We are a start-up that records the condition of single fruit trees for growers. Our software works, and we now need an autonomous orchard survey rover to carry it. The first units must go to growers' crews this season, and changes will follow from what they learn.

The rover drives itself down grass alleys, stops at each tree and takes pictures all round. It must be able to turn back in the middle of a row. Low branches, ruts, wet grass, dust and showers are normal. Anyone nearby must be able to stop it by hand on the machine or by radio. Once stopped it must stay put on a slope, and it must not restart by itself. A crew must be able to free and tow a stopped rover. One person swaps the battery in the field without tools. Two people lift the rover into a van.

Our software is tied to two sensors:

- A spinning laser scanner, 103 mm in diameter and 72 mm high. It seats on one 1/4-20 UNC thread and two 4 mm dowel holes 88.9 mm apart.
- A forward-looking stereo camera, 175 x 30 x 33 mm, with one 1/4-20 UNC thread underneath, 5.5 mm deep.

| Need | Target or limit |
|---|---|
| Units a year | 10 |
| Length, width, height | at most 850, 720, 950 mm |
| Full turn | inside a 1.1 m circle |
| Ground clearance | at least 100 mm |
| Mass without extra instruments | at most 55 kg |
| Extra instruments on top | 5 kg |
| Speed on level grass | at least 0.9 m/s |
| Grass slope, any heading | 15 degrees, climbing and standing |
| Jolts from ruts | 3 g |
| Running time | 3 h |
| Scanner's beam above ground | at least 650 mm, clear all round |
| Weather | IP54, air up to 35 °C |
| Towing pull | 400 N |

**Design reasoning**

**Turning round inside an alley**

The 1.1 m turning circle decides the layout. A steered rover with a 400 mm wheelbase and 30 degrees of lock turns the middle of its rear axle on a radius of 400 / tan 30 = 693 mm, so its outer side sweeps a circle of more than 2 m. Two driven wheels and two castors would turn on the spot. At the limits, though, 55 kg plus 5 kg of instruments on a 15 degree slope pulls back with 152 N, and rolling drag at 0.05 adds 28 N. Two wheels carrying half the weight would need a grip of 180 / 284 = 0.63, which wet grass may not give. Four driven wheels need half of that. So I drive all four and steer by running the two sides at different speeds.

I choose bought 13 x 5.00-6 lug tyres, 330 mm in diameter, on a 400 mm wheelbase and a 528 mm track. The outline is 730 x 642 mm with a diagonal of 972 mm, so it spins inside the circle. There is no suspension; the air in the tyres has to do that work.

**What a wheel must give and take**

Climbing takes 180 x 0.165 / 4 = 7.4 N m a wheel. Spinning on the spot is harder. Each tyre carries 147 N, and its grip, taken as 0.9, is shared between pull and side slip. With the contact patches 264 mm to the side and 200 mm fore and aft, the pull's share is 200 / 331 = 0.60. That gives 0.60 x 0.9 x 147 x 0.165 = 13 N m, and rolling drag adds 1 N m.

A brushless motor of 0.4 N m at 3,000 rpm, through a 50:1 planetary gearbox at 70 %, gives 14 N m at 60 rpm, which is 1.04 m/s. Its peak is 25 N m, which leaves something in hand for a short spin. If a rut leaves the weight on one diagonal, a spin asks about 28 N m. The drivers then limit the current, and the turn may stall until the rover has moved on. That is the price of leaving out suspension, but ruts are normal here. So the gearmotors need a peak clearly above those 28 N m, and their current, the fuse, the keys and their room in the tray have to be worked out again.

I consider motors inside the wheels, but they would sit in the wet grass with their brakes and encoders. Instead the gearmotors lie across the tray. Each is 170 mm long with its brake and encoder, and opposite ones clear each other by 9 mm.

The gearbox shaft must not carry the wheel. With 294 N on a tyre, skidding puts 265 N on its tread, or 44 N m. On a 14 mm shaft that is 44,000 / 269 = 164 MPa before the keyway is counted, and it would all pass into the gearbox's bearings. So each wheel gets a C45 axle on two bearings, 6905 inboard and 6004 outboard, 37.5 mm apart. The axle slides over the gearbox shaft on a key. A bell-shaped hub reaches back over the housing, which leaves the wheel's centre only 30.5 mm beyond the outer bearing. That bearing sees about 1.7 kN, against a static rating near 5 kN.

Housing, motor flange and hub are turned from 6061-T6 and anodised. The lip seal runs on a hardened stainless spacer.

**A tray that drives go into from outside**

The front axle lies 35 mm behind the tray's face, so the drives enter from the side. A bolted profile frame would need separate drive plates and a separate sealed box. At ten a year I prefer a welded tray of laser-cut plate that needs no tooling: 5052-H32 at 3 mm for floor, ends and cross ribs, and 6061-T6 at 8 mm for side plates and long ribs.

Tabs and slots locate the pieces. Welding moves them, so the drive seats are faced, bored and tapped afterwards. Landing on two wheels at 3 g puts 883 N on each, 81.5 mm out from the seat, or 72 N m. The most loaded of the four M6 screws takes about 0.63 kN of that. Tightened to 5 N m they hold about 4 kN each. I stop there, because the plate is soft beside its welds.

Dropped, 49 kg can crush a foot, so two people need a sure grip. The long ribs reach out through both ends of the tray, and a 25 x 2 mm tube is welded between them as a lifting bar, 42 mm clear of the tray. Half the weight, 240 N in the middle of 260 mm, gives 16 N m and 20 MPa.

**Getting the battery out over the motors**

My power budget is 175 W on average. A 25.6 V, 24 Ah pack holds 614 Wh, or 3.5 h. It would fit on the floor between the motors, but the rear pair would then bar its way out. So two cross ribs carry it above them, level with a rear hatch. Six knurled nuts free the cover. Two plugs and a clamp on two more nuts free the pack, which slides out by its handle.

Motor drivers and contactor lie on the floor. Converters, controller board, computer and network units stand on two shelves above the battery, on rubber buffers. At most the motors draw 4 x 12 A and the electronics 10 A, so 58 A passes a 70 A fuse.

**Shell, deck and turret**

A moulded cover would wait for a tool and freeze the shape. I weld the shell from 2 mm 5052 sheet, 494 x 390 mm at its foot and 350 x 326 mm at its top. It clears the tyres by 12 mm. Two pins guide it onto the tray's gasket, and six screws from below hold it.

The electronics need air. At 30 m3/h the flow takes about 10 W for each kelvin, so an estimated 115 W of heat warms it by about 12 K, to 47 °C on a 35 °C day. A fan and two filtered louvres in the rear wall provide it.

The top plate is milled from 15 mm 6061 down to a 6 mm skin. It stays solid behind the turret, where four M5 threads take the extra instruments. The stereo camera lies along its front edge.

For the pictures I choose six board cameras at 60 degree steps. Four would spread the same pixels over 90 degrees each and lose a third of the detail. They sit in a hexagonal turret, 138 mm across its flats, with the laser scanner on its lid. Turret and camera carrier are printed in PA12 powder: their bosses, ports and slots face six ways, and the next batch may differ. The window frames are laser-cut acrylic, and the gaskets are foam cut from sheet.

**Stopping, leads and service**

A stop button on the front wall, another on the rear wall and a radio stop each open both channels of a safety relay. It drops the contactor and sets the brakes, and only a deck switch resets it. A brake that holds the motor's 0.4 N m gives 20 N m through 50:1, before losses, against 6.3 N m to stand on the slope. A release button, for as long as it is held, or 24 V from outside lifts the brakes for towing.

With a button at the rear only, someone in the rover's path and without a radio could not stop it. The front button is in series with the rear one. Low branches would press it, so it sits in a welded ring of tube, 70 mm inside and 1 mm higher than its head. A branch lies across the ring, while a palm still reaches the button. It has to push the head 6 mm below the rim, so that is to be tried in gloves, and the ring widened if it fails. A twig that pokes in only stops the rover.

The shell's leads end in one keyed plug that is mated through the hatch. The deck's leads have service loops and end on the upper shelf, in sight.

Assembly runs from the welded and machined tray to drives, floor units, cradle and shelves. Then come shell, deck with turret, wheels and battery. A drive comes out sideways once its leads are unplugged and its wheel and housing are off.

**Check against the brief**

- Units a year: met; no piece of my own needs a mould. Delivery this season isn't shown: the lead times, above all of the stronger gearmotors, have to be asked.
- Size: met, 730 x 642 x 784 mm.
- Turn: missed in ruts. On even ground it turns inside 0.97 m, but it may stall when the weight is on one diagonal.
- Ground clearance: met, 119 mm under the drain vents.
- Mass: not shown yet. I estimated 46 kg, but my list of pieces points nearer 49 kg. Under the 55 kg limit that leaves 1.5 kg more for each stronger gearmotor, so they have to be chosen within it, and the first unit gets weighed. Two people lift it by the bars at its ends.
- Instruments: met, 5 kg on four M5 threads 9 mm deep.
- Speed: met, 1.04 m/s.
- Slope: met for torque; the brakes' hold and the grip on wet grass are to be tested. With the centre of mass estimated under 300 mm, tipping starts beyond 30 degrees.
- Jolts: the wheel joints hold by the sums above; the electronics are to be tested.
- Running time: 3.5 h by calculation; the 175 W is to be tested.
- Scanner: met. The beam is at 751 mm, and nothing stands beside the scanner's window. An antenna on top of the scanner would hide about 3 degrees with its 3 mm lead, so it stands on the deck, where the turret may cost it some range; that is to be measured, and the antenna raised if it falls short. Both sensors' fixings fit: two 4 mm pins 88.9 mm apart under the scanner, and a screw 4.9 mm into the stereo camera's 5.5 mm.
- Stops: provided by hand at both ends, but easy reach isn't shown. The buttons are 477 mm up at the front and 511 mm at the rear, below the 600 mm that ISO 13850 advises, so higher places have to be worked out. The radio stop still lacks its hand-held sender, which must be added to the parts list.
- Battery swap: met, without tools.
- IP54 and heat: to be tested. The filters' real flow is the doubtful figure. Sun on the shell isn't in the 115 W and has to be added; the fan and louvres must grow if the flow is too small.
- Towing: met for the pull, but not yet for walking clear of the rover. An eye's weakest section is 24 x 8 mm, so 400 N gives 2 MPa. Without an outside supply, someone has to walk along and hold the release button. The eyes are at the rear too, so that person would walk in front of the towed rover. Each rover therefore comes with a 24 V pack for the charge socket, its switch held by hand on a lead long enough to walk clear. That pack isn't in the model yet and must be added before release.

The model that follows doesn't have the stronger gearmotors, the higher stop buttons, the radio's sender or the towing pack yet. I hold back its release until they are in.

design.py (build123d, millimetres) builds the pieces and their assembly, and ends with product, the parts list, where each made piece names the folder of its shop programs. Its other words: bodies: what moves as one, the first standing still; joins: how the copies of a body hold; joints: a tree, each at 0 in the pose drawn; holds_by: the pair that keeps a setting, or hand, or load; rolls: how it runs on the floor; cables: drawn only; order: each copy with the way it comes from, and how far; show: about six seconds of the product at work; along: threaded on before the wire is fixed; carries: the load of its use; yearly: how many are made in a year; spec: the ratings, loads, sizes and flows of such a product; drives: what moves each axis; tools: tool points with their payload. Part 1 of 4:

FILE: design.py
"""Orchard survey rover: four driven lug tyres, skid steered, under a welded aluminium shell with a sensor turret."""
import math

from build123d import *

# The front faces -y; the rover's left is +x.

# Running gear
AXLE_Y, AXLE_Z, WHEEL_X = 200, 165, 264
TYRE_CARCASS = [(41.5, 84), (51, 97), (56, 117), (51, 137), (33, 150), (0, 155)]  # (across, radius), 13 x 5.00-6
TYRE_CREST = [(54.5, 112), (57, 134), (53, 148), (40, 158), (20, 163.6), (0, 165)]
TYRE_AIR = [(32, 86), (44, 102), (49, 118), (44, 134), (29, 144), (0, 148)]
TYRE_RIBS, TYRE_SEAM = [(48.1, 92), (54.6, 108)], 0.6  # rings on the side walls, and the mould's seam round the crown
LUGS, LUG_PLAN = 14, [(-23, -8), (-34, 1), (22, 62), (38, 62)]  # a side; one bar, (round the tyre, across it)
TREAD_TURN = [-7, -2.5, -5.5, 0]  # how each tyre stands on its rim
RIM_SEAT_R, RIM_LIP_R, RIM_HALF, RIM_T, RIM_DISC_T = 76.2, 84, 41.5, 2, 3  # 6 x 3.25 inch rim
WHEEL_BOLTS, WHEEL_PCD, WHEEL_TURN, WHEEL_WASHER_T = 5, 110, 62, 1.6

# Tray
TRAY_W, TRAY_L, TRAY_H, TRAY_Z = 366, 470, 80, 125
TRAY_T, THICK_T, SHEET_T = 3, 8, 2  # floor, ends, cross ribs, fuse panel and battery clamp; side plates and long ribs; most other sheet
TAB_PROUD, RIB_PROUD = 1, 1.5
TAB_PLAY, CROSS_PLAY = 0.6, 0.2  # the slots take the plate's tolerance, and let the ribs close on the cross ribs
FLOOR_TABS = [(-152.5, 45), (0, 62), (152.5, 45)]  # (x, width)
SIDE_TAB, RIB_TAB = (51, 32), (41, 44)  # (height of the middle, length)
RIB_X = 134
RIB_MOTOR_HOLE, RIB_WINDOWS, RIB_WINDOW = 54, (-126, 0, 126), (62, 36)
TOW_EYE_Y, TOW_EYE_BORE = 325, 20  # in the long ribs' rear noses, beyond the lift bar so that a hook reaches round
LIFT_Y, LIFT_BAR = 290, (25, 21)  # (d, bore); a tube between the ribs' noses at each end
PIN_Y, PIN_SHANK, PIN_HEAD, PIN_NOSE = -214, (4, 10), (8, 7), (2, 11)  # (d, length); two pins that locate the shell one way round
DRAIN_Y, DRAIN_HOLE = 205, 12.2
CROSS_Y, CROSS_FLANGE, CROSS_HOLE_Y, CROSS_TOP = 77, 26, 93, 231  # they carry the battery level with the hatch's sill
CROSS_WINDOWS, CROSS_WINDOW, CROSS_WINDOW_Z = (-80, 0, 80), (56, 30), 35
TRAY_TOP, FLOOR_TOP = TRAY_Z + TRAY_H, TRAY_Z + TRAY_T
INNER_X, INNER_Y = TRAY_W / 2 - THICK_T, TRAY_L / 2 - TRAY_T
CROSS_W, CROSS_H = 2 * RIB_X - THICK_T - CROSS_PLAY, CROSS_TOP - FLOOR_TOP
PANEL_FOOT, PANEL_MID, PANEL_TOP = 176, 244, 312  # heights of the fuse panel, which faces the hatch
PANEL_Y, PANEL_W, PANEL_GAP = CROSS_Y + CROSS_FLANGE + TRAY_T, 280, 170  # the battery passes between its two wings

# Drive unit; "at" sizes run outward along the axle from the flange's seat on the tray
FLANGE_SUNK, FLANGE_PLAY = 0.5, 0.6  # the seat is milled flat after welding
DRIVE_X = TRAY_W / 2 - FLANGE_SUNK
GEAR_D, GEAR_L, MOTOR_D, MOTOR_L, BRAKE_D, BRAKE_L, ENCODER_D, ENCODER_L = 52, 62, 52, 80, 42, 18, 36, 10
GEAR_BOSS_D, GEAR_BOSS_H, GEAR_PCD, GEAR_SHAFT_D, GEAR_SHAFT_L, MOTOR_PLUG_R = 32, 3, 42, 14, 36, MOTOR_D / 2
SPIGOT_D, FLANGE_W, FLANGE_R, FLANGE_PCD, FIT = 55, 62, 6, 72, 0.04
MOTOR_FLANGE_T, MOTOR_FLANGE_BORE, RECESS_D, RECESS_H, HEAD_SEAT_D, HEAD_SEAT_AT = 5, 28, 53, 2, 9.5, -2.2
ORING_D, ORING_CORD, GROOVE_W, GROOVE_H = 56, 1.5, 2.5, 1.15
HOUSING_D, HOUSING_L, HOUSING_FLANGE_T, HOUSING_SPIGOT_H, HOUSING_PLAY, HOUSING_LIP_D = 52, 62, 8, 1.8, 0.15, 32
HOUSING_SCREW_L = 25  # M6, right through the side plate; drawn up to 5 N m and no more, as the plate is soft beside its welds
BEARING_BORE, BEARING_SEAT, BEARING_D, BEARING_W, BEARING_AT = 20, 20.01, 42, 12, (9, 45)  # 6004 on k6
INBOARD_BORE, INBOARD_SEAT, INBOARD_W = 25, 25.01, 9  # 6905 on k6, round the gearbox's shaft
CLIP_D, CLIP_T, CLIP_SLOT, CLIP_FLOAT = 44.5, 1.75, 1.85, 0.1  # DIN 472
SEAL_BORE, SEAL_D, SEAL_W, SEAL_AT = 25, 35, 7, 59.5
AXLE_FROM, AXLE_TO, COLLAR_D, COLLAR_TO, SHOULDER_D, END_THREAD = -2, 100, 28, 42, 25, 20
SOCKET_L, KEYWAY_L, CHIP_HOLE_AT, CHIP_HOLE_D = 35, 32, 30, 5.5
GEAR_KEY, GEAR_KEY_AT, GEAR_KEY_SUNK, GEAR_KEYWAY_R = (5, 28), 12, 3, 9.3  # DIN 6885; 39 MPa on its flank at the rated torque, 70 at the peak
HUB_KEY, HUB_KEY_AT, HUB_KEY_SUNK, HUB_KEYWAY_R = (6, 25), 84, 3.5, 12.8  # DIN 6885
SPACER_AT, SPACER_L, SPACER_EDGE = BEARING_AT[1] + BEARING_W, 12, 0.4
SLEEVE_D, SLEEVE_BORE, SLEEVE_L = 41.8, 37, BEARING_AT[1] - BEARING_AT[0] - INBOARD_W - CLIP_FLOAT
END_WASHER_D, END_WASHER_BORE, END_WASHER_T = 30, 8.5, 6
HUB_AT, HUB_FLANGE_D, HUB_FLANGE_T = 51, 128, 8
HUB_BELL_D, HUB_BELL_BORE, HUB_BELL_L, HUB_BOSS_D, HUB_L = 66, 56, 24, 40, 51
HUB_BELL_DEPTH = SPACER_AT + SPACER_L - HUB_AT
RIM_AT = WHEEL_X - DRIVE_X
RIM_DISC_AT = HUB_AT + HUB_FLANGE_T - RIM_AT
CHAMFER = 0.5

# Shell
SHELL_Z, SHELL_TOP, SHELL_BEND_R = 198, 550, 3
SHELL_END, SHELL_SIDE = (247, 175), (195, 163)  # from the middle to each wall: (at its foot, at its top)
SEAT_W, SEAT_L, SEAT_T, OPENING_W, OPENING_L, SEAM = 294, 314, 6, 260, 280, 0.1
TRAY_GASKET, TRAY_GASKET_W, FOAM_T, FOAM_GAP = (370, 476), 12, 6, 4  # closed-cell sponge, free and fitted
LEDGE_Z, LEDGE_WINDOW, LEDGE_WINDOW_R, PIN_PLAY, PIN_FLOAT = TRAY_TOP + FOAM_GAP, (290, 444), 60, 0.25, 3
SHELL_POST_L, SHELL_POSTS = LEDGE_Z - FLOOR_TOP, [(sx * 162, y) for sx in (-1, 1) for y in (-130, 0, 130)]  # screwed from under the floor

# Rear wall; "down" sizes run along it from its bend
CONTROLS_DOWN, CONTROL_PLAY = 36, 0.3
CONTROLS = {"isolator": (-115, 22), "release": (-62, 19), "stop": (0, 22), "charge": (85, 20)}  # (x, thread)
STOP_KEY, CHARGE_FLAT = (3.2, 24.1), 19  # the key recess of IEC 60947-5-1, wide and over the hole; the socket over its flat
FRONT_STOP = (110, 70)  # (x, down) on the front wall, 40 degrees below the stereo camera's axis
STOP_GUARD, GUARD_DRAIN = (76, 3, 40), (12, 5)  # (d, wall, height), just over the button's head; (width, height)
ISOLATOR_PEG, ISOLATOR_PEGS = 5, [(-13, 13), (13, 13)]
RUBBER_T, RUBBER_GAP = 1.5, 1.2  # the flat seals of controls, filters and cable entries, free and fitted
HATCH_DOWN, HATCH_W, HATCH_H, HATCH_T, HATCH_R, HATCH_LAP, HATCH_HOLE = 267, 330, 152, 3, 10, 20, 5
HATCH_STUDS = [(i * (HATCH_W - HATCH_LAP) / 2, k * (HATCH_H - HATCH_LAP) / 2) for i in (-1, 0, 1) for k in (-1, 1)]
FILTER_DOWN, FILTER_X, FILTER_HOLE, FILTER_PITCH = 126, 72, 89, 82.5  # inlet and outlet above the hatch, for a 92 mm fan
FILTERS = [(s * FILTER_X, -FILTER_DOWN) for s in (-1, 1)]
FILTER_W, FILTER_WALL, FILTER_BASE, FILTER_MAT_T, FILTER_LOUVRE_H, FILTER_THREAD = 120, 3, 4, 8, 12, 9

# Top plate
PLATE_W, PLATE_L, PLATE_T, PLATE_R, PLATE_EDGE = 300, 320, 15, 8, 9
PLATE_SKIN, PLATE_POCKET_R, CABLE_HOLE, TURRET_PCD = 6, 12, 50, 125
PLATE_GASKET_T, PLATE_GASKET_W, PLATE_GAP = 5, 16, 3.5
STOP_D, STOP_L, STOP_SEAT_D = 8, 5, 8.2  # spacers that the plate is screwed down on
PLATE_Z = SHELL_TOP + PLATE_GAP
DECK = PLATE_Z + PLATE_T
PLATE_SCREWS = [(sx * (PLATE_W / 2 - PLATE_EDGE), k * (PLATE_L / 2 - PLATE_EDGE)) for sx in (-1, 1) for k in (-1, 0, 1)]
PLATE_KEY_AT, PLATE_KEY_DEEP = (-60, PLATE_L / 2 - PLATE_EDGE), 8  # a dowel that lets the plate down one way round
PAYLOAD_AT, PAYLOAD_PITCH, PAYLOAD_THREAD, PAYLOAD_RIM = (50, 130), (100, 40), 9, 10  # four blind M5 behind the turret, in solid plate
STEREO_L, STEREO_H, STEREO_D, STEREO_RIM, STEREO_BASE, STEREO_Y = 175, 30, 33, 2.5, 120, -135.5
STEREO_NEST, STEREO_NEST_R, STEREO_SUNK, STEREO_SCREW_Y, STEREO_LEAD_X = (166, 33.4), 4.5, 0.8, -130, -40
STEREO_SOCKET, STEREO_SCREW_L = 5.5, 11.1  # the shallowest tripod socket of ISO 1222, and a 7/16 inch screw
STEREO_GLAND_AT, GLAND_R = (60, -96), 96  # behind the stereo camera, and from the turret's axis
SWITCHES, SWITCH_HOLE = [(-113, 118), (-70, 118)], 16.2
COVER_W, COVER_L, COVER_H, COVER_BASE_T, COVER_HINGE = 34, 42, 18, 3, (-16, 8)
STUB_AT, STUB_BASE_D, STUB_BASE_H, STUB_HOLE, STUB_H, STUB_L, STUB_D, STUB_TURN = (116, 22), 19, 17, 12.2, 42, 32, 8, 127

# Turret
TURRET_AF, TURRET_R, TURRET_H, TURRET_WALL, TURRET_FLOOR = 138, 20, 135, 5, 7
SOFT_T, SOFT_GAP = 3, 2  # sponge gaskets, free and fitted
FOOT_PAD_D, LID_PAD_D, PILOT_D, PILOT_BORE = 10, 7, 49.2, 45
TURRET_Z = DECK + SOFT_GAP
LID_T, LID_SCREW_R = 5, 68
LID_Z = TURRET_Z + TURRET_H + SOFT_GAP
EYE_H, EYE_PORT, WINDOW_W, WINDOW_R, WINDOW_T, WINDOW_PITCH = 109.5, 20, 35, 4, 3, 27
PANE_D, PANE_T, PANE_PLAY, PANE_SUNK, WINDOW_BOSS_H, WINDOW_PILOT_L = 25, 2, 1, 0.4, 4, 7.5
CARRIER_AF, CARRIER_WALL, CARRIER_H, CARRIER_FOOT_D, CARRIER_FOOT_T, CARRIER_SCREW_R = 76, 3, 119, 108, 3.5, 49
CAMERA_W, CAMERA_PITCH, CAMERA_STAND, CAMERA_T, CAMERA_REACH = 32, 28, 3, 1.6, 21.5
COMPASS_H, COMPASS_PITCH, COMPASS_LEAD_X = 20, 24, 4  # low on the carrier, 130 from the lidar's motor
LIDAR_D, LIDAR_BANDS, LIDAR_PINS = 103.3, (20.3, 37, 14.4), 88.9  # base, window, top
LIDAR_TURN = -30  # its lead drops at a corner of the turret, out of the cameras' view
DOWEL_HOLE = 3.97  # tight on 4 m6
LIDAR_PIN, DIAMOND_D, DIAMOND_LAND, DIAMOND_ANGLE = (4, 8), 3.99, 1, 30  # (d, length); the second pin's 4 g6 head is relieved to two lands
LIDAR_Z = LID_Z + LID_T
LIDAR_TOP = LIDAR_Z + sum(LIDAR_BANDS)
POST_D, POST_H, ANTENNA_D, ANTENNA_H = 30, 16, 68, 22.5
ANTENNA_AT = (-106, -55)  # on the deck, so that its lead stays clear of the lidar's window
COAX_AT, COAX_HOLE = (-106, 20), 6.5  # for an SMA bulkhead coupler, away from the antenna so that its lead can bend and a spanner reaches the plug's nut
COAX_D, COAX_PITCH, COAX_ABOVE, COAX_BELOW = 6.35, 25.4 / 36, 10, 15  # 1/4-36 UNS

# Battery and shelves
BATTERY, BATTERY_SKID, BATTERY_HANDLE = (160, 300, 85), (14, 3), (110, 24, 10)  # 32 upright cells of 6 Ah; it slides out through the hatch
BATTERY_POLES, BATTERY_POLE_H = {"plus": 30, "minus": 46, "charge": -45}, 47  # sunk in shrouded sockets on its rear face
BATTERY_PAD, BATTERY_PAD_H, BATTERY_PLAY = (120, 20), 18, 1
BATTERY_Y, BATTERY_Z = PANEL_Y - FOAM_GAP - BATTERY[1] / 2, CROSS_TOP + SHEET_T
CRADLE_W, CRADLE_L, CRADLE_H = BATTERY[0] + 2 * (BATTERY_PLAY + SHEET_T), BATTERY[1], BATTERY[2] + BATTERY_PLAY + 2 * SHEET_T
CRADLE_LIP, CRADLE_STOP, CRADLE_SCREW_X = 15, (130, 34), 45
CRADLE_WINDOWS, CRADLE_WINDOW = (-96, 0, 96), (80, 46)
CLAMP_W, CLAMP_FOOT, CLAMP_TOP, CLAMP_STUD_X, CLAMP_STUD_Z = 152, 209, 262, 64, 220
SHELF_W, SHELF_L, SHELF_LIP = 240, 250, 15
TIE_SLOT, TIE_SLOTS = (6, 3), [(x, s * (SHELF_L / 2 - 5.5)) for x in (-50, -25, 25, 50) for s in (-1, 1)]
PILLAR_AF, PILLAR_THREAD = 13, 14
SHELF_POST_X, SHELF_POST_L, BUFFER_H, TIER_H = 105, 85, 15, 80
SHELF_POSTS = [(sx * SHELF_POST_X, sy * CROSS_HOLE_Y) for sx in (-1, 1) for sy in (-1, 1)]
LOWER_Z = CROSS_TOP + SHELF_POST_L + BUFFER_H + SHEET_T
UPPER_Z = LOWER_Z + TIER_H + SHEET_T
BOARD_W, BOARD_L, BOARD_T, BOARD_R, BOARD_AT, BOARD_STAND = 160, 90, 1.6, 3, (0, -68), 8
BOARD_SCREWS = [(x, y) for x in (-75, -25, 25, 75) for y in (-40, 40)]
BOARD_PLUGS = {  # middle of each plug on the controller board
    "supply": (-72, -18), "shell": (41, 36), "reset": (72, 9), "radio": (61, 36), "relay": (62, 21), "contactor": (38, 21), "inertial": (-50, -38), "usb": (79, -6),
    "motor 1": (10, -38), "motor 2": (-10, -38), "motor 3": (-10, 38), "motor 4": (10, 38), "driver 1": (42, -38), "driver 2": (-42, 38)}

# Bought units: place, case (x, y, height) and fixing holes in their feet
FOOT_T, BAY_Y, BAY_X = 3, 139, 93
TWO_X, TWO_Y = lambda p: [(-p / 2, 0), (p / 2, 0)], lambda p: [(0, -p / 2), (0, p / 2)]
FOUR = lambda a, b: [(sx * a / 2, sy * b / 2) for sx in (-1, 1) for sy in (-1, 1)]
UNITS = {
    "Motor driver": ((0, BAY_Y), (110, 60, 26), FOUR(98, 46)),
    "Contactor": ((-10, 0), (42, 38, 55), TWO_Y(54)),
    "Bypass diode": ((65, 0), (26, 38, 14), TWO_Y(54)),
    "Inertial unit": ((-BAY_X, -BAY_Y), (40, 36, 20), TWO_Y(52)),
    "Main fuse": ((0, -52), (56, 26, 34), TWO_X(68)),
    "Shell socket": ((112, 14), (46, 60, 40), TWO_Y(72)),
    "Fuse block": ((-112, 14), (46, 70, 40), TWO_Y(82)),
    "12 V converter": ((-66, 22), (74, 74, 32), TWO_X(84)),
    "12 V fuse module": ((42, 102), (64, 26, 20), TWO_X(76)),
    "5 V converter": ((-52, 92), (46, 50, 22), TWO_X(58)),
    "Safety relay": ((50, 35), (97, 90, 23), TWO_X(109)),
    "Computer": ((0, -60), (130, 104, 48), FOUR(142, 70)),
    "Stop receiver": ((97, -35), (36, 56, 20), TWO_Y(68)),
    "Deck socket": ((-97, -35), (24, 40, 20), TWO_Y(52)),
    "USB hub": ((0, 20), (142, 30, 22), TWO_X(154)),
    "Ethernet switch": ((-62, 80), (56, 56, 24), TWO_Y(68)),
    "Lidar interface": ((0, 80), (56, 56, 24), TWO_Y(68)),
    "Wireless link": ((62, 80), (56, 56, 24), TWO_Y(68)),
}
ON_FLOOR = ["Motor driver", "Contactor", "Bypass diode", "Inertial unit"]
ON_PANEL = ["Main fuse", "Shell socket", "Fuse block"]
ON_LOWER = ["12 V converter", "12 V fuse module", "5 V converter", "Safety relay"]
ON_UPPER = ["Computer", "Stop receiver", "Deck socket", "USB hub", "Ethernet switch", "Lidar interface", "Wireless link"]
DRIVER_STRIP_Y, DRIVER_STRIP_H, DRIVER_POLE = 20, 20, 11  # three phases for each motor
DRIVER_SUPPLY_Y, DRIVER_SERIAL, DRIVER_HALL, DRIVER_PLUG_H = -20, (-25, -22), (30, 8), 13
FAN_W, FAN_H, FAN_PITCH, FAN_HUB, FAN_FLANGE = 60, 25, 50, 31, 4
FAN_GUARD_D, FAN_THREAD = 57, 10  # the guard keeps the deck's service loops off the blades; the computer's tapped holes
INLET_FAN_W, INLET_FAN_HUB, GUARD_WIRE = 92, 36, 1.6
PORT_H, PORT_PITCH, PORT_DEEP = 14, 15, 4
ENTRY_H, ENTRY_D, LID_WALL = 28, 7.5, 1.2  # the panel's units take their leads in sunk terminals, and their fuses lie under lids
STUD_HOLE, BONDED_T = 6, 1  # the feet on the floor are opened to clear the weld studs' flanges

# The split glands close round leads that have their plugs on; each plug passes the tapped hole first
GLANDS = {"stereo": (25, 4), "lidar": (20, 6)}  # (thread, lead); holes of 23.4 and 18.4 for plugs 17.9 and 13.9 across their corners
GLAND_PITCH, GLAND_THREAD_L, GLAND_H = 1.5, 8, 9
GLAND_COLLAR, GLAND_WALL, GLAND_LIP = 4, 3.5, 1.5  # the hexagon beyond the thread; the wall inside it; the lips that keep the insert
GLAND_SQUEEZE = 0.85  # the insert's free bore, as a share of the lead

# The nuts on the floor's studs, drawn up to 0.8 N m; their flanges bridge the feet's wide holes
FLANGE_NUT_D = 4  # thread, major diameter
FLANGE_NUT_S = 7  # across flats
FLANGE_NUT_M = 4.6  # height with the flange
FLANGE_NUT_DC = 10  # flange diameter
FLANGE_NUT_EDGE = 0.8  # flange thickness at its edge
FLANGE_NUT_TEETH = 20  # teeth under the flange
FLANGE_NUT_TOOTH = 0.2  # depth of the teeth at the edge

UP = (Align.CENTER, Align.CENTER, Align.MIN)
DOWN = (Align.CENTER, Align.CENTER, Align.MAX)
CLEAR = {3: 3.4, 4: 4.5, 5: 5.5, 6: 6.6, 8: 9}
COARSE = {3: 3.6, 5: 5.8}  # ISO 273, against printed pieces
PITCH = {3: 0.5, 4: 0.7, 5: 0.8, 6: 1, 8: 1.25}
CLINCH = {3: (4.2, 6.3, 1.5), 4: (5.4, 7.9, 2)}  # shank, body, height


def polar(r, angle):
    return r * math.cos(math.radians(angle)), r * math.sin(math.radians(angle))


def ring_of(r, count, start=0):
    return [polar(r, start + 360 * k / count) for k in range(count)]


def fixings(names):
    return [(UNITS[n][0][0] + x, UNITS[n][0][1] + y) for n in names for x, y in UNITS[n][2]]


FLOOR_STUDS = [(x, -y) for x, y in fixings(["Motor driver"])] + fixings(ON_FLOOR)
BOARD_HOLES = [(BOARD_AT[0] + x, BOARD_AT[1] + y) for x, y in BOARD_SCREWS]
SHELL_PINS, DRAINS = [(s * RIB_X, PIN_Y) for s in (1, -1)], TWO_Y(2 * DRAIN_Y)
WALL_STUDS = [(x, y - HATCH_DOWN) for x, y in HATCH_STUDS]
CLAMP_STUDS = [(s * CLAMP_STUD_X, CLAMP_STUD_Z - PANEL_MID) for s in (-1, 1)]
FILTER_SCREWS = [(x + dx, y + dy) for x, y in FILTERS for dx, dy in FOUR(FILTER_PITCH, FILTER_PITCH)]
PAYLOAD_HOLES = [(PAYLOAD_AT[0] + x, PAYLOAD_AT[1] + y) for x, y in FOUR(*PAYLOAD_PITCH)]
LIDAR_DOWELS, GLAND_AT = ring_of(LIDAR_PINS / 2, 2, LIDAR_TURN), polar(GLAND_R, 90 + LIDAR_TURN)
CRADLE_SCREWS = [(sx * CRADLE_SCREW_X, sy * CROSS_HOLE_Y) for sx in (-1, 1) for sy in (-1, 1)]
TURRET_SCREWS, LID_SCREWS = ring_of(TURRET_PCD / 2, 4, 45), ring_of(LID_SCREW_R, 6)
FLANGE_SCREWS, GEAR_SCREWS = ring_of(FLANGE_PCD / 2, 4, 45), ring_of(GEAR_PCD / 2, 4)
WHEEL_HOLES, CARRIER_SCREWS = ring_of(WHEEL_PCD / 2, WHEEL_BOLTS), ring_of(CARRIER_SCREW_R, 3)
CAMERA_SCREWS = [(-CAMERA_PITCH / 2, -CAMERA_PITCH / 2), (CAMERA_PITCH / 2, CAMERA_PITCH / 2)]
COMPASS_SCREWS = TWO_X(COMPASS_PITCH)


def facet(k, r, z):
    """The plane of the turret's k-th face, counted from the front, r from its axis."""
    nx, ny = polar(1, 60 * k - 90)
    return Plane((r * nx, r * ny, z), x_dir=(-ny, nx, 0), z_dir=(nx, ny, 0))


def turned(points):
    """Half section (radius, z) for a revolve about z."""
    with BuildSketch(Plane.XZ, mode=Mode.PRIVATE) as section:
        with BuildLine():
            Polyline(*points, close=True)
        make_face()
    return section.sketch


def rim_of(part, d, z):
    """The round edge of diameter d at height z."""
    return [e for e in part.edges().filter_by(GeomType.CIRCLE) if abs(2 * e.radius - d) < 0.001 and abs(e.arc_center.Z - z) < 0.001]


def rounded_hexagon(across_flats, radius):
    with BuildSketch(mode=Mode.PRIVATE) as hexagon:
        RegularPolygon(across_flats / 2, 6, major_radius=False)
        fillet(hexagon.vertices(), radius)
    return hexagon.sketch


def folded(points, t):
    """Section in XZ of sheet bent at a radius of one thickness; points are its middle line."""
    with BuildSketch(Plane.XZ, mode=Mode.PRIVATE) as section:
        with BuildLine():
            FilletPolyline(*points, radius=1.5 * t)
        trace(line_width=t)
    return section.sketch


# Tray

def make_tray_floor():
    with BuildPart() as floor:
        with BuildSketch():
            Rectangle(2 * INNER_X, 2 * INNER_Y)
            for x, width in FLOOR_TABS:
                with Locations((x, 0)):
                    RectangleRounded(width, TRAY_L + 2 * TAB_PROUD, TAB_PROUD)
            for places, d in ((SHELL_POSTS, CLEAR[6]), (DRAINS, DRAIN_HOLE)):
                with Locations(*places):
                    Circle(d / 2, mode=Mode.SUBTRACT)
        extrude(amount=TRAY_T)
    return floor.part


def make_tray_end():
    with BuildPart() as end:
        with BuildSketch():
            Rectangle(TRAY_W, TRAY_H, align=(Align.CENTER, Align.MIN))
            for x, width in FLOOR_TABS:
                with Locations((x, 0)):
                    Rectangle(width + TAB_PLAY, 2 * TRAY_T + TAB_PLAY, mode=Mode.SUBTRACT)
            with Locations(*[(s * TRAY_W / 2, SIDE_TAB[0]) for s in (-1, 1)]):
                Rectangle(2 * THICK_T + TAB_PLAY, SIDE_TAB[1] + TAB_PLAY, mode=Mode.SUBTRACT)
            with Locations(*[(s * RIB_X, RIB_TAB[0]) for s in (-1, 1)]):
                Rectangle(THICK_T + TAB_PLAY, RIB_TAB[1] + TAB_PLAY, mode=Mode.SUBTRACT)
        extrude(amount=TRAY_T)
    return end.part


def make_drive_side_plate():
    seats = [(s * AXLE_Y, AXLE_Z - TRAY_Z, -FLANGE_SUNK) for s in (-1, 1)]
    with BuildPart() as plate:
        with BuildSketch():
            Rectangle(2 * INNER_Y, TRAY_H, align=(Align.CENTER, Align.MIN))
            with Locations((0, SIDE_TAB[0])):
                RectangleRounded(TRAY_L + 2 * TAB_PROUD, SIDE_TAB[1], TAB_PROUD)
        extrude(amount=-THICK_T)
        with BuildSketch(*[Plane(seat) for seat in seats]):
            RectangleRounded(FLANGE_W + FLANGE_PLAY, FLANGE_W + FLANGE_PLAY, FLANGE_R + FLANGE_PLAY / 2)
        extrude(amount=FLANGE_SUNK, mode=Mode.SUBTRACT)
        with Locations(*seats):
            CounterSinkHole(SPIGOT_D / 2, SPIGOT_D / 2 + 0.3, counter_sink_angle=90)  # H7
            with Locations(*FLANGE_SCREWS):
                Hole(6 / 2)
    return plate.part


def make_long_rib():
    with BuildPart() as rib:
        with BuildSketch():
            with Locations((0, TRAY_T)):
                Rectangle(2 * INNER_Y, TRAY_H - TRAY_T, align=(Align.CENTER, Align.MIN))
            with Locations((0, RIB_TAB[0])):
                RectangleRounded(TRAY_L + 2 * RIB_PROUD, RIB_TAB[1], RIB_PROUD)
            with Locations((-LIFT_Y, RIB_TAB[0])):
                Rectangle(LIFT_Y - INNER_Y, RIB_TAB[1], align=(Align.MIN, Align.CENTER))
                Circle(RIB_TAB[1] / 2)
            with Locations((TOW_EYE_Y, RIB_TAB[0])):
                Rectangle(TOW_EYE_Y - INNER_Y, RIB_TAB[1], align=(Align.MAX, Align.CENTER))
                Circle(RIB_TAB[1] / 2)
                Circle(TOW_EYE_BORE / 2, mode=Mode.SUBTRACT)
            with Locations(*[(s * AXLE_Y, AXLE_Z - TRAY_Z) for s in (-1, 1)]):
                Circle(RIB_MOTOR_HOLE / 2, mode=Mode.SUBTRACT)
            with Locations(*[(y, AXLE_Z - TRAY_Z - 2) for y in RIB_WINDOWS]):
                SlotOverall(*RIB_WINDOW, mode=Mode.SUBTRACT)
        extrude(amount=THICK_T / 2, both=True)
        with Locations(Location((PIN_Y, TRAY_H, 0), (-90, 0, 0))):
            Cylinder(DOWEL_HOLE / 2, PIN_SHANK[1] + 1, align=DOWN, mode=Mode.SUBTRACT)
    return rib.part


def make_lift_bar():
    """Welded between the long ribs' noses."""
    return make_sleeve(LIFT_BAR[1], LIFT_BAR[0], CROSS_W)


def make_cross_rib():
    """Web on x = 0, flange toward +x.."""
    with BuildPart() as rib:
        extrude(folded([(TRAY_T / 2, 0), (TRAY_T / 2, CROSS_H - TRAY_T / 2), (CROSS_FLANGE, CROSS_H - TRAY_T / 2)], TRAY_T), CROSS_W / 2, both=True)
        with BuildSketch(Plane.YZ):
            with Locations(*[(y, CROSS_WINDOW_Z) for y in CROSS_WINDOWS]):
                SlotOverall(*CROSS_WINDOW)
        extrude(amount=TRAY_T, mode=Mode.SUBTRACT)
        for y, d in ((CRADLE_SCREW_X, CLINCH[4][0]), (SHELF_POST_X, 5)):
            with Locations(*[(CROSS_HOLE_Y - CROSS_Y, s * y, CROSS_H) for s in (-1, 1)]):
                Hole(d / 2, TRAY_T)
    return rib.part


def make_fuse_panel():
    """Stands on the long ribs behind the rear cross rib."""
    foot = (Align.CENTER, Align.MIN)
    with BuildPart() as panel:
        with BuildSketch() as outline:
            for width, z in ((CROSS_W, PANEL_FOOT), (PANEL_W, TRAY_TOP)):
                with Locations((0, z - PANEL_MID)):
                    Rectangle(width, PANEL_TOP - z, align=foot)
            with Locations((0, CROSS_TOP - PANEL_MID)):
                Rectangle(PANEL_GAP, PANEL_TOP - CROSS_TOP, align=foot, mode=Mode.SUBTRACT)
            fillet(outline.vertices().group_by(Axis.Y)[-1], 10)
            fillet(outline.vertices().group_by(Axis.Y)[2], 2)
        extrude(amount=-TRAY_T)
        for places, d in ((fixings(ON_PANEL), CLINCH[3][0]), (CLAMP_STUDS, 4)):
            with Locations(*places):
                Hole(d / 2)
    return panel.part


def make_battery_cradle():
    """The battery slides in between its walls and under its lips, up to the stop at its front.."""
    x, low, high, tip = (CRADLE_W - SHEET_T) / 2, SHEET_T / 2, CRADLE_H - SHEET_T / 2, CRADLE_W / 2 - CRADLE_LIP
    stop = -(CRADLE_L + SHEET_T) / 2 - FOAM_GAP
    with BuildPart() as cradle:
        extrude(folded([(-tip, high), (-x, high), (-x, low), (x, low), (x, high), (tip, high)], SHEET_T), CRADLE_L / 2, both=True)
        extrude(Rot(0, 0, 90) * folded([(0, low), (stop, low), (stop, CRADLE_STOP[1])], SHEET_T), CRADLE_STOP[0] / 2, both=True)
        with BuildSketch(Plane.YZ):
            with Locations(*[(y, CRADLE_H / 2) for y in CRADLE_WINDOWS]):
                SlotOverall(*CRADLE_WINDOW)
        extrude(amount=CRADLE_W, both=True, mode=Mode.SUBTRACT)
        with Locations(*[(x, y - BATTERY_Y, SHEET_T) for x, y in CRADLE_SCREWS]):
            Hole(CLEAR[4] / 2, SHEET_T)
    return cradle.part


def make_battery_clamp():
    """Two knurled nuts draw it flat on the fuse panel, which squeezes both pads.."""
    with BuildPart() as clamp:
        with BuildSketch():
            with Locations((0, CLAMP_FOOT - PANEL_MID)):
                RectangleRounded(CLAMP_W, CLAMP_TOP - CLAMP_FOOT, 5, align=(Align.CENTER, Align.MIN))
            with Locations(*CLAMP_STUDS):
                Circle(HATCH_HOLE / 2, mode=Mode.SUBTRACT)
        extrude(amount=TRAY_T)
    return clamp.part


def make_battery_pad():
    """One on the cradle's stop and one on the clamp.."""
    with BuildPart() as pad:
        with BuildSketch():
            RectangleRounded(*BATTERY_PAD, 3)
        extrude(amount=FOAM_T)
    return pad.part


# Drive unit

def make_motor_flange():
    """Carries the gearmotor."""
    spigot, back = (SPIGOT_D - FIT) / 2, -THICK_T
    with BuildPart() as flange:
        with BuildSketch():
            RectangleRounded(FLANGE_W, FLANGE_W, FLANGE_R)
        extrude(amount=MOTOR_FLANGE_T)
        with BuildSketch():
            Circle(spigot + GROOVE_W)
        extrude(amount=GROOVE_H, mode=Mode.SUBTRACT)  # O-ring groove
        with Locations((0, 0, back)):
            Cylinder(spigot, THICK_T + GROOVE_H, align=UP)
        chamfer(flange.edges().group_by(Axis.Z)[0], CHAMFER)
        with Locations((0, 0, MOTOR_FLANGE_T)):
            Hole(RECESS_D / 2, RECESS_H)
            Hole(MOTOR_FLANGE_BORE / 2)
            with Locations(*GEAR_SCREWS):
                CounterBoreHole(CLEAR[5] / 2, HEAD_SEAT_D / 2, MOTOR_FLANGE_T - HEAD_SEAT_AT)
            with Locations(*FLANGE_SCREWS):
                Hole(CLEAR[6] / 2)
        with Locations((0, 0, back)):
            Hole((GEAR_BOSS_D + FIT) / 2, GEAR_BOSS_H + 0.5)
        chamfer(rim_of(flange, RECESS_D, MOTOR_FLANGE_T) + rim_of(flange, GEAR_BOSS_D + FIT, back), 0.3)
    return flange.part


CLIP_FROM = BEARING_AT[0] - MOTOR_FLANGE_T - CLIP_FLOAT - CLIP_SLOT
HOUSING_SHOULDER, HOUSING_SEAL = SPACER_AT - MOTOR_FLANGE_T, SEAL_AT - MOTOR_FLANGE_T


def make_bearing_housing():
    spigot = (RECESS_D - HOUSING_PLAY) / 2  # the play lets the axle settle on the gearbox shaft
    with BuildPart() as housing:
        with BuildSketch():
            RectangleRounded(FLANGE_W, FLANGE_W, FLANGE_R)
        extrude(amount=HOUSING_FLANGE_T)
        Cylinder(HOUSING_D / 2, HOUSING_L, align=UP)
        Cylinder(spigot, HOUSING_SPIGOT_H, align=DOWN)
        chamfer(housing.edges().group_by(Axis.Z)[-1], 1)
        chamfer(housing.edges().group_by(Axis.Z)[0], 0.3)
        with BuildSketch():
            Circle(SPIGOT_D / 2 + GROOVE_W)
            Circle(SPIGOT_D / 2, mode=Mode.SUBTRACT)
        extrude(amount=GROOVE_H, mode=Mode.SUBTRACT)  # O-ring groove
        with Locations(Location((0, 0, -HOUSING_SPIGOT_H), (180, 0, 0))):
            CounterSinkHole(BEARING_D / 2, BEARING_D / 2 + CHAMFER, HOUSING_SHOULDER + HOUSING_SPIGOT_H, 90)  # H7 for a 6905 and a 6004
        with Locations((0, 0, CLIP_FROM)):
            Cylinder(CLIP_D / 2, CLIP_SLOT, align=UP, mode=Mode.SUBTRACT)
        with Locations((0, 0, HOUSING_L)):
            CounterSinkHole(SEAL_D / 2, SEAL_D / 2 + CHAMFER, HOUSING_L - HOUSING_SEAL, 90)  # H8 for the lip seal
            Hole(HOUSING_LIP_D / 2)
            with Locations(*FLANGE_SCREWS):
                Hole(CLEAR[6] / 2)
    return housing.part


def make_axle():
    """Two k6 bearing seats beside a collar."""
    inboard, collar, shoulder, seat, slip = [d / 2 for d in (INBOARD_SEAT, COLLAR_D, SHOULDER_D, BEARING_SEAT, BEARING_BORE - FIT)]
    first, second = BEARING_AT[0] + INBOARD_W, BEARING_AT[1]
    with BuildPart() as axle:
        revolve(turned([(0, AXLE_FROM), (inboard - CHAMFER, AXLE_FROM), (inboard, AXLE_FROM + CHAMFER), (inboard, first), (collar, first), (collar, COLLAR_TO), (shoulder, COLLAR_TO),
                        (shoulder, second), (seat, second), (seat, SPACER_AT - CHAMFER), (slip, SPACER_AT), (slip, AXLE_TO - CHAMFER), (slip - CHAMFER, AXLE_TO), (0, AXLE_TO)]), Axis.Z)
        with Locations(Location((0, 0, AXLE_FROM), (180, 0, 0))):
            CounterSinkHole((GEAR_SHAFT_D + FIT) / 2, GEAR_SHAFT_D / 2 + CHAMFER, SOCKET_L, 90)
        with Locations((0, 0, AXLE_FROM)):
            Box(GEAR_KEYWAY_R, GEAR_KEY[0], KEYWAY_L, align=(Align.MIN, Align.CENTER, Align.MIN), mode=Mode.SUBTRACT)
        with Locations(Location((0, 0, CHIP_HOLE_AT), (0, 90, 0))):
            Cylinder(CHIP_HOLE_D / 2, COLLAR_D, align=UP, mode=Mode.SUBTRACT)  # run-out for the keyway
        with BuildSketch(Plane.YZ.offset(BEARING_BORE / 2 - HUB_KEY_SUNK)):
            with Locations((0, HUB_KEY_AT)):
                SlotOverall(HUB_KEY[1], HUB_KEY[0], rotation=90)
        extrude(amount=HUB_KEY[0], mode=Mode.SUBTRACT)
        with Locations((0, 0, AXLE_TO)):
            Hole(8 / 2, END_THREAD)
            Hole(6.8 / 2, END_THREAD + 4)
    return axle.part


def make_seal_spacer():
    """Hardened track for the lip seal, between the outer bearing and the hub.."""
    with BuildPart() as spacer:
        Cylinder(SEAL_BORE / 2, SPACER_L, align=UP)
        Hole(BEARING_BORE / 2)
        chamfer(spacer.edges().filter_by(GeomType.CIRCLE), SPACER_EDGE)
    return spacer.part


def make_bearing_sleeve():
    """Between the outer rings, so that each is held both ways.."""
    with BuildPart() as sleeve:
        Cylinder(SLEEVE_D / 2, SLEEVE_L, align=UP)
        chamfer(sleeve.edges().filter_by(GeomType.CIRCLE), CHAMFER)
        Hole(SLEEVE_BORE / 2)
    return sleeve.part


def make_end_washer():
    """Draws hub, spacer and outer bearing up against the axle's collar.."""
    with BuildPart() as washer:
        Cylinder(END_WASHER_D / 2, END_WASHER_T, align=UP)
        chamfer(washer.edges().filter_by(GeomType.CIRCLE), CHAMFER)
        Hole(END_WASHER_BORE / 2)
    return washer.part


def make_hub():
    """A bell over the bearing housing, so that the wheel's load lies close to the outer bearing."""
    with BuildPart() as hub:
        Cylinder(HUB_FLANGE_D / 2, HUB_FLANGE_T, align=UP)
        Cylinder(HUB_BELL_D / 2, HUB_BELL_L, align=UP)
        Cylinder(HUB_BOSS_D / 2, HUB_L, align=UP)
        Hole(HUB_BELL_BORE / 2, HUB_BELL_DEPTH)
        Hole(BEARING_BORE / 2)  # H7
        for d, z in ((HUB_BELL_BORE, 0), (HUB_FLANGE_D, 0), (HUB_FLANGE_D, HUB_FLANGE_T), (HUB_BELL_D, HUB_BELL_L), (HUB_BOSS_D, HUB_L)):
            chamfer(rim_of(hub, d, z), 1)
        chamfer(rim_of(hub, BEARING_BORE, HUB_BELL_DEPTH), CHAMFER)
        Box(HUB_KEYWAY_R, HUB_KEY[0], HUB_L, align=(Align.MIN, Align.CENTER, Align.MIN), mode=Mode.SUBTRACT)
        with Locations(*WHEEL_HOLES):
            Hole(CLEAR[8] / 2)
    return hub.part


def across_tyre(half):
    return [(r, z) for z, r in half] + [(r, -z) for z, r in half[-2::-1]]


def make_tyre():
    with BuildPart() as bars:
        with BuildSketch(Plane.XZ):
            with BuildLine():
                crest = Spline(*across_tyre(TYRE_CREST))
                Line(crest @ 1, crest @ 0)
            make_face()
        revolve(axis=Axis.Z)
        with BuildSketch(Plane.YZ.offset(100)):
            Polygon(*LUG_PLAN, align=None)
        extrude(amount=70, dir=(1, 0, 0), mode=Mode.INTERSECT)
    lug = bars.part
    with BuildPart() as tyre:
        for half, mode in ((TYRE_CARCASS, Mode.ADD), (TYRE_AIR, Mode.SUBTRACT)):
            bead = RIM_SEAT_R if mode == Mode.ADD else RIM_SEAT_R - 5
            with BuildSketch(Plane.XZ):
                with BuildLine():
                    wall = Spline(*across_tyre(half))
                    Polyline(wall @ 1, (bead, -half[0][0]), (bead, half[0][0]), wall @ 0)
                make_face()
                if mode == Mode.ADD:
                    with Locations(*[(r, s * z) for z, r in TYRE_RIBS for s in (-1, 1)]):
                        Circle(1)
                    with Locations((half[-1][1], 0)):
                        Rectangle(2 * TYRE_SEAM, TYRE_SEAM)
            revolve(axis=Axis.Z, mode=mode)
            if mode == Mode.ADD:
                add([Rot(0, 0, 180 * k / LUGS) * (lug.mirror(Plane.XY) if k % 2 else lug) for k in range(2 * LUGS)])
    return tyre.part


def make_rim():
    seat, well, t = RIM_SEAT_R, RIM_SEAT_R - 7, RIM_T
    outside = [(RIM_LIP_R, RIM_HALF + 2 * t), (RIM_LIP_R, RIM_HALF), (seat, RIM_HALF), (seat, 28), (well, 20)]
    inside = [(well - t, 21), (seat - t, 29), (seat - t, RIM_HALF + t), (RIM_LIP_R - t, RIM_HALF + t), (RIM_LIP_R - t, RIM_HALF + 2 * t)]
    other = lambda points: [(r, -z) for r, z in points[::-1]]
    with BuildPart() as rim:
        revolve(turned(outside + other(outside) + other(inside) + inside), Axis.Z)
        with Locations((0, 0, RIM_DISC_AT)):
            Cylinder(well - t / 2, RIM_DISC_T, align=UP)
        Hole(HUB_BELL_D / 2 + 0.15)
        with Locations(*WHEEL_HOLES):
            Hole(CLEAR[8] / 2)
        with Locations(Location((-well, 0, 8), (0, 40, 0))):
            Cylinder(4, 28, align=UP)  # valve
    return rim.part


def make_gearbox():
    with BuildPart() as box:
        Cylinder(GEAR_D / 2, GEAR_L, align=DOWN)
        Cylinder(GEAR_BOSS_D / 2, GEAR_BOSS_H, align=UP)
        chamfer(box.edges().filter_by(GeomType.CIRCLE).filter_by(lambda e: e.radius == GEAR_D / 2), CHAMFER)
        with Locations(*GEAR_SCREWS):
            Hole(5 / 2, 10)
        Hole(GEAR_SHAFT_D / 2 + 0.05, 15)
    return box.part


def make_gearbox_shaft():
    with BuildPart() as shaft:
        with Locations((0, 0, GEAR_SHAFT_L)):
            Cylinder(GEAR_SHAFT_D / 2, GEAR_SHAFT_L + 15, align=DOWN)
        chamfer(shaft.edges().group_by(Axis.Z)[-1], CHAMFER)
        with BuildSketch(Plane.YZ.offset(GEAR_SHAFT_D / 2 - GEAR_KEY_SUNK)):
            with Locations((0, GEAR_KEY_AT + THICK_T)):
                SlotOverall(GEAR_KEY[1], GEAR_KEY[0], rotation=90)
        extrude(amount=GEAR_KEY[0], mode=Mode.SUBTRACT)
    return shaft.part


MOTOR_PLUG_AT, HALL_PLUG_AT, SIGNAL_PLUG_AT = [-GEAR_L - MOTOR_L + at for at in (10, 24, -BRAKE_L - ENCODER_L / 2)]


def make_motor():
    """Brushless, with an inner rotor: 0.4 N m at 3000 rpm and 6.5 A."""
    with BuildPart() as motor:
        with Locations((0, 0, -GEAR_L)):
            Cylinder(MOTOR_D / 2, MOTOR_L, align=DOWN)
        fillet(motor.edges().group_by(Axis.Z)[0], 2)
        with Locations((MOTOR_PLUG_R, 0, MOTOR_PLUG_AT)):
            Box(2 * PORT_DEEP, 15, 8, mode=Mode.SUBTRACT)  # keyed socket for the three phases
        with Locations((MOTOR_PLUG_R, 0, HALL_PLUG_AT)):
            Box(2 * PORT_DEEP, 11, 5, mode=Mode.SUBTRACT)  # five-way socket for the Hall sensors
    return motor.part


def make_motor_brake():
    with BuildPart() as brake:
        with Locations((0, 0, -GEAR_L - MOTOR_L)):
            Cylinder(BRAKE_D / 2, BRAKE_L, align=DOWN)
        chamfer(brake.edges().group_by(Axis.Z)[0], 1)
    return brake.part


def make_motor_encoder():
    with BuildPart() as encoder:
        with Locations((0, 0, SIGNAL_PLUG_AT)):
            Cylinder(ENCODER_D / 2, ENCODER_L)
            Box(MOTOR_PLUG_R - 1, 16, ENCODER_L - 2, align=(Align.MIN, Align.CENTER, Align.CENTER))
        with Locations((MOTOR_PLUG_R, 0, SIGNAL_PLUG_AT)):
            Box(2 * PORT_DEEP, 13, 6, mode=Mode.SUBTRACT)  # six-way socket for encoder and brake
    return encoder.part


# Shell

def lean(wall):
    return math.degrees(math.atan2(wall[0] - wall[1], SHELL_TOP - SHELL_Z))


def reach(wall, z, inside=False):
    """From the middle to a wall's outer or inner face, at height z."""
    return wall[1] + (SHELL_TOP - z) * math.tan(math.radians(lean(wall))) - inside * SHEET_T / math.cos(math.radians(lean(wall)))


def wall_sizes(wall):
    """Bend angle; where the top flat begins; place of the bend's start on the outer face; the wall's slant length."""
    r, angle = SHELL_BEND_R + SHEET_T, 90 - lean(wall)
    flat = wall[1] - r * math.tan(math.radians(angle / 2))
    out, up = polar(r, lean(wall))
    z = SHELL_TOP - r + up
    return angle, flat, flat + out, z, (z - SHELL_Z) / math.cos(math.radians(lean(wall)))

def wall_widths(wall):
    """Half widths at the foot, under the bend, through the bend and at the flange's edge, and the flange's length. The end walls cover the side walls' edges."""
    other, ends = (SHELL_SIDE, True) if wall == SHELL_END else (SHELL_END, False)
    foot, neck, flat = reach(other, SHELL_Z, not ends), reach(other, wall_sizes(wall)[3], not ends), wall_sizes(other)[1]
    bend = (neck, flat + 0.7 * (neck - flat), flat) if ends else (flat, flat, flat)
    edge, seat = (SEAT_W, SEAT_L) if ends else (SEAT_L, SEAT_W)
    return foot, neck, bend, edge / 2, wall_sizes(wall)[1] - seat / 2


def wall_place(wall, turn):
    _, _, out, z, _ = wall_sizes(wall)
    return Rot(0, 0, turn) * Pos(0, out, z) * Rot(90 + lean(wall), 0, 0)


def rear_openings():
    """The controls' keyed holes, the filters' holes and the hatch's opening.."""
    at = {name: (x, -CONTROLS_DOWN) for name, (x, _) in CONTROLS.items()}
    r = {name: (d + CONTROL_PLAY) / 2 for name, (_, d) in CONTROLS.items()}
    with BuildSketch(mode=Mode.PRIVATE) as openings:
        for name in CONTROLS:
            with Locations(at[name]):
                Circle(r[name])
        with Locations(at["stop"]):
            Rectangle(STOP_KEY[0], STOP_KEY[1] - r["stop"], align=(Align.CENTER, Align.MIN))
        with Locations(at["isolator"]), Locations(*ISOLATOR_PEGS):
            Circle((ISOLATOR_PEG + CONTROL_PLAY) / 2)
        with Locations(at["charge"]), Locations((0, r["charge"] - CHARGE_FLAT - CONTROL_PLAY)):
            Rectangle(2 * r["charge"], 2, align=(Align.CENTER, Align.MAX), mode=Mode.SUBTRACT)
        for places, d in ((FILTERS, FILTER_HOLE), (FILTER_SCREWS, CLEAR[4])):
            with Locations(*places):
                Circle(d / 2)
        with Locations((0, -HATCH_DOWN)):
            RectangleRounded(HATCH_W - 2 * HATCH_LAP, HATCH_H - 2 * HATCH_LAP, HATCH_R)
    return openings.sketch


def shell_wall(wall):
    """Outer face on z = 0; the top flange folds up from y = 0."""
    angle, _, _, _, slant = wall_sizes(wall)
    foot, neck, bend, edge, flange = wall_widths(wall)
    r = SHELL_BEND_R + SHEET_T
    swung = lambda a: Plane(Pos(0, 0, r) * Rot(a, 0, 0) * Pos(0, 0, -r))
    with BuildPart() as sheet:
        with BuildSketch(Plane.XZ):
            Rectangle(2 * bend[0], SHEET_T, align=(Align.CENTER, Align.MIN))
        revolve(axis=Axis((0, 0, r), (1, 0, 0)), revolution_arc=angle)
        if bend[0] > bend[2]:
            for s in (-1, 1):  # the corners follow the side walls' bends
                for a, w in zip((0, angle / 2, angle), bend):
                    with BuildSketch(Plane(swung(a).location * Plane.XZ.location)):
                        with Locations((s * (w + 5), SHEET_T / 2)):
                            Rectangle(10, 2 * SHEET_T + 1)
                loft(ruled=True, mode=Mode.SUBTRACT)
        with BuildSketch():
            Polygon((-foot, -slant), (foot, -slant), (neck, 0), (-neck, 0), align=None)
        with BuildSketch(swung(angle)):
            Polygon((-bend[2], 0), (bend[2], 0), (edge, flange), (-edge, flange), align=None)
        extrude(amount=SHEET_T)
    return sheet.part


def make_shell_front():
    r = (CONTROLS["stop"][1] + CONTROL_PLAY) / 2
    with BuildPart() as front:
        add(shell_wall(SHELL_END))
        with BuildSketch():
            with Locations((FRONT_STOP[0], -FRONT_STOP[1])):
                Circle(r)
                Rectangle(STOP_KEY[0], STOP_KEY[1] - r, align=(Align.CENTER, Align.MIN))
        extrude(amount=SHEET_T, mode=Mode.SUBTRACT)
    return front.part


def make_stop_guard():
    """Cut from tube; keeps branches off the front stop button."""
    d, wall, height = STOP_GUARD
    with BuildPart() as guard:
        Cylinder(d / 2, height, align=UP)
        Hole(d / 2 - wall)
        fillet(guard.edges().group_by(Axis.Z)[-1], 1)
        with Locations((0, -d / 2, 0)):
            Box(GUARD_DRAIN[0], 4 * wall, GUARD_DRAIN[1], align=UP, mode=Mode.SUBTRACT)  # lets water out
    return guard.part


def make_shell_rear():
    with BuildPart() as rear:
        add(shell_wall(SHELL_END))
        extrude(rear_openings(), SHEET_T, mode=Mode.SUBTRACT)
        with Locations(*WALL_STUDS):
            Cylinder(4 / 2, SHEET_T, align=UP, mode=Mode.SUBTRACT)
    return rear.part


def make_shell_side():
    return shell_wall(SHELL_SIDE)


def make_shell_ledge():
    """Stiffens the shell's foot and carries its posts."""
    with BuildPart() as ledge:
        with BuildSketch():
            Rectangle(*[2 * round(reach(wall, LEDGE_Z + SHEET_T, True) - SEAM / 2, 1) for wall in (SHELL_SIDE, SHELL_END)])
            RectangleRounded(*LEDGE_WINDOW, LEDGE_WINDOW_R, mode=Mode.SUBTRACT)
            with Locations(SHELL_PINS[0]):
                Circle((PIN_HEAD[0] + PIN_PLAY) / 2, mode=Mode.SUBTRACT)
            with Locations(SHELL_PINS[1]):
                SlotCenterToCenter(PIN_FLOAT, PIN_HEAD[0] + PIN_PLAY, mode=Mode.SUBTRACT)
        extrude(amount=SHEET_T)
        with Locations(*SHELL_POSTS):
            Hole(5 / 2)
    return ledge.part


def pillar(length, below, above):
    """Hexagon bar, tapped at both ends."""
    with BuildPart() as post:
        with BuildSketch():
            RegularPolygon(PILLAR_AF / 2, 6, major_radius=False)
        extrude(amount=length)
        for place, d in ((Rot(180, 0, 0), below), (Pos(0, 0, length), above)):
            with Locations(place):
                Hole(d / 2, PILLAR_THREAD)
                Hole((d - PITCH[d]) / 2, PILLAR_THREAD + 3)
    return post.part


def make_shell_post():
    """Hangs from the ledge and stands on the floor."""
    return pillar(SHELL_POST_L, 6, 5)


def make_plate_seat():
    """Welded flush into the shell's top.."""
    with BuildPart() as seat:
        with BuildSketch():
            Rectangle(SEAT_W - SEAM, SEAT_L - SEAM)
            RectangleRounded(OPENING_W, OPENING_L, 4, mode=Mode.SUBTRACT)
        extrude(amount=-SEAT_T)
        with Locations(*PLATE_SCREWS):
            Hole(4 / 2)
        with Locations(PLATE_KEY_AT):
            Hole(DOWEL_HOLE / 2)
    return seat.part


def make_hatch_cover():
    """A plain plate with no lead to it."""
    with BuildPart() as cover:
        with BuildSketch():
            RectangleRounded(HATCH_W, HATCH_H, HATCH_R)
            with Locations(*HATCH_STUDS):
                Circle(HATCH_HOLE / 2, mode=Mode.SUBTRACT)
        extrude(amount=HATCH_T)
    return cover.part


def make_hatch_gasket():
    """Its holes keep the spacers on their studs.."""
    with BuildPart() as gasket:
        with BuildSketch():
            RectangleRounded(HATCH_W, HATCH_H, HATCH_R)
            RectangleRounded(HATCH_W - 2 * HATCH_LAP, HATCH_H - 2 * HATCH_LAP, HATCH_R, mode=Mode.SUBTRACT)
            with Locations(*HATCH_STUDS):
                Circle(STOP_D / 2, mode=Mode.SUBTRACT)
        extrude(amount=FOAM_T)
    return gasket.part


def make_tray_gasket():
    with BuildPart() as gasket:
        with BuildSketch():
            RectangleRounded(*TRAY_GASKET, 4)
            RectangleRounded(*[v - 2 * TRAY_GASKET_W for v in TRAY_GASKET], 3, mode=Mode.SUBTRACT)
        extrude(amount=FOAM_T)
    return gasket.part


def make_plate_gasket():
    with BuildPart() as gasket:
        with BuildSketch():
            RectangleRounded(PLATE_W - 2, PLATE_L - 2, PLATE_R - 1)
            RectangleRounded(PLATE_W - 2 - 2 * PLATE_GASKET_W, PLATE_L - 2 - 2 * PLATE_GASKET_W, 6, mode=Mode.SUBTRACT)
            with Locations(*PLATE_SCREWS):
                Circle(STOP_D / 2, mode=Mode.SUBTRACT)
            with Locations(PLATE_KEY_AT):
                Circle(CLEAR[4] / 2, mode=Mode.SUBTRACT)
        extrude(amount=PLATE_GASKET_T)
    return gasket.part


# Top plate and turret

PLATE_HOLES = [((0, 0), CABLE_HOLE), (STUB_AT, STUB_HOLE), (COAX_AT, COAX_HOLE), *[(p, SWITCH_HOLE) for p in SWITCHES]]
GLAND_HOLES = [(STEREO_GLAND_AT, GLANDS["stereo"][0]), (GLAND_AT, GLANDS["lidar"][0])]
PAYLOAD_CORNER = tuple(v - PAYLOAD_RIM for v in PAYLOAD_HOLES[0])


def plate_pocket():
    """Leaves the plate solid under the payload's screws.."""
    with BuildSketch(mode=Mode.PRIVATE) as pocket:
        Rectangle(OPENING_W, OPENING_L)
        with Locations(PAYLOAD_CORNER):
            Rectangle(OPENING_W, OPENING_L, align=Align.MIN, mode=Mode.SUBTRACT)
        fillet(pocket.vertices(), PLATE_POCKET_R)
    return pocket.sketch


def make_top_plate():
    """Top face on z = 0."""
    with BuildPart() as plate:
        with BuildSketch():
            RectangleRounded(PLATE_W, PLATE_L, PLATE_R)
        extrude(amount=-PLATE_T)
        chamfer(plate.edges().group_by(Axis.Z)[-1], CHAMFER)
        extrude(Pos(0, 0, -PLATE_SKIN) * plate_pocket(), -PLATE_T, mode=Mode.SUBTRACT)
        with BuildSketch():
            with Locations((0, STEREO_Y)):
                RectangleRounded(*STEREO_NEST, STEREO_NEST_R)
        extrude(amount=-STEREO_SUNK, mode=Mode.SUBTRACT)  # locates the stereo camera
        for place, d in [*PLATE_HOLES, *GLAND_HOLES, ((0, STEREO_SCREW_Y), CLEAR[6])]:
            with Locations(place):
                Hole(d / 2)
        with Locations(*PLATE_SCREWS):
            Hole(CLEAR[4] / 2)
        with Locations(*TURRET_SCREWS):
            Hole(COARSE[5] / 2)
        with Locations(*[(x, y, -PLATE_T) for x, y in PLATE_SCREWS]):
            Hole(STOP_SEAT_D / 2, STOP_L - PLATE_GAP)
        with Locations((*PLATE_KEY_AT, -PLATE_T)):
            Hole(CLEAR[4] / 2, PLATE_KEY_DEEP)
        with Locations(*PAYLOAD_HOLES):
            Hole(5 / 2, PAYLOAD_THREAD)
            Hole((5 - PITCH[5]) / 2, PAYLOAD_THREAD + 3)
    return plate.part


def make_turret():
    """Stands on four pads and carries its lid on six, so that the screws clamp solid and set the gaskets' squeeze."""
    outside = [facet(k, TURRET_AF / 2, EYE_H) for k in range(6)]
    with BuildPart() as turret:
        extrude(rounded_hexagon(TURRET_AF, TURRET_R), TURRET_H)
        extrude(Pos(0, 0, TURRET_FLOOR) * rounded_hexagon(TURRET_AF - 2 * TURRET_WALL, TURRET_R - TURRET_WALL), TURRET_H, mode=Mode.SUBTRACT)
        with Locations(*TURRET_SCREWS):
            Cylinder(7, 15, align=UP)
            Cylinder(FOOT_PAD_D / 2, SOFT_GAP, align=DOWN)
        with Locations(*[(x, y, -SOFT_GAP) for x, y in TURRET_SCREWS]):
            Hole(6 / 2, 12)  # M5 inserts
        with Locations(*[(x, y, TURRET_H) for x, y in LID_SCREWS]):
            Cylinder(6, 12, align=DOWN)
            Cylinder(LID_PAD_D / 2, SOFT_GAP, align=UP)
        with Locations(*[(x, y, TURRET_H + SOFT_GAP) for x, y in LID_SCREWS]):
            Hole(4 / 2, 8)  # M3 inserts
        Cylinder(PILOT_D / 2, SOFT_GAP + PLATE_SKIN + 2, align=DOWN)  # pilot, which also keeps the leads off the plate's edge
        Hole(PILOT_BORE / 2)
        fillet(rim_of(turret, PILOT_BORE, TURRET_FLOOR) + rim_of(turret, PILOT_BORE, -SOFT_GAP - PLATE_SKIN - 2), 1)
        chamfer(rim_of(turret, PILOT_D, -SOFT_GAP - PLATE_SKIN - 2), CHAMFER)
        with Locations(*CARRIER_SCREWS):
            Hole(2.3 / 2, TURRET_FLOOR)
        with BuildSketch(*[plane.offset(-TURRET_WALL) for plane in outside]):
            with GridLocations(WINDOW_PITCH, WINDOW_PITCH, 2, 2):
                Circle(3)
        extrude(amount=-WINDOW_BOSS_H)  # the frames' screw holes stay blind
        with BuildSketch(*outside):
            Circle(EYE_PORT / 2)
            with GridLocations(WINDOW_PITCH, WINDOW_PITCH, 2, 2):
                Circle(1.8 / 2)
        extrude(amount=-WINDOW_PILOT_L, mode=Mode.SUBTRACT)
        with BuildSketch(*outside):
            Circle((PANE_D + PANE_PLAY) / 2)
        extrude(amount=-PANE_T - PANE_SUNK, mode=Mode.SUBTRACT)
    return turret.part


def make_turret_gasket():
    """One shape serves under the turret and under its lid."""
    with BuildPart() as gasket:
        with BuildSketch():
            add(rounded_hexagon(TURRET_AF - 0.4, TURRET_R))
            add(rounded_hexagon(TURRET_AF - 14, TURRET_R - 7), mode=Mode.SUBTRACT)
            for places, d in ((TURRET_SCREWS, FOOT_PAD_D + 0.5), (LID_SCREWS, LID_PAD_D + 0.5)):
                with Locations(*places):
                    Circle(d / 2 + 3)
                    Circle(d / 2, mode=Mode.SUBTRACT)
        extrude(amount=SOFT_T)
    return gasket.part


def make_turret_lid():
    with BuildPart() as lid:
        extrude(rounded_hexagon(TURRET_AF, TURRET_R), LID_T)
        Hole(CLEAR[6] / 2)  # the lidar's 1/4-20 UNC screw
        with Locations(*LIDAR_DOWELS):
            Hole(DOWEL_HOLE / 2)
        with Locations(*LID_SCREWS):
            Hole(COARSE[3] / 2)
    return lid.part
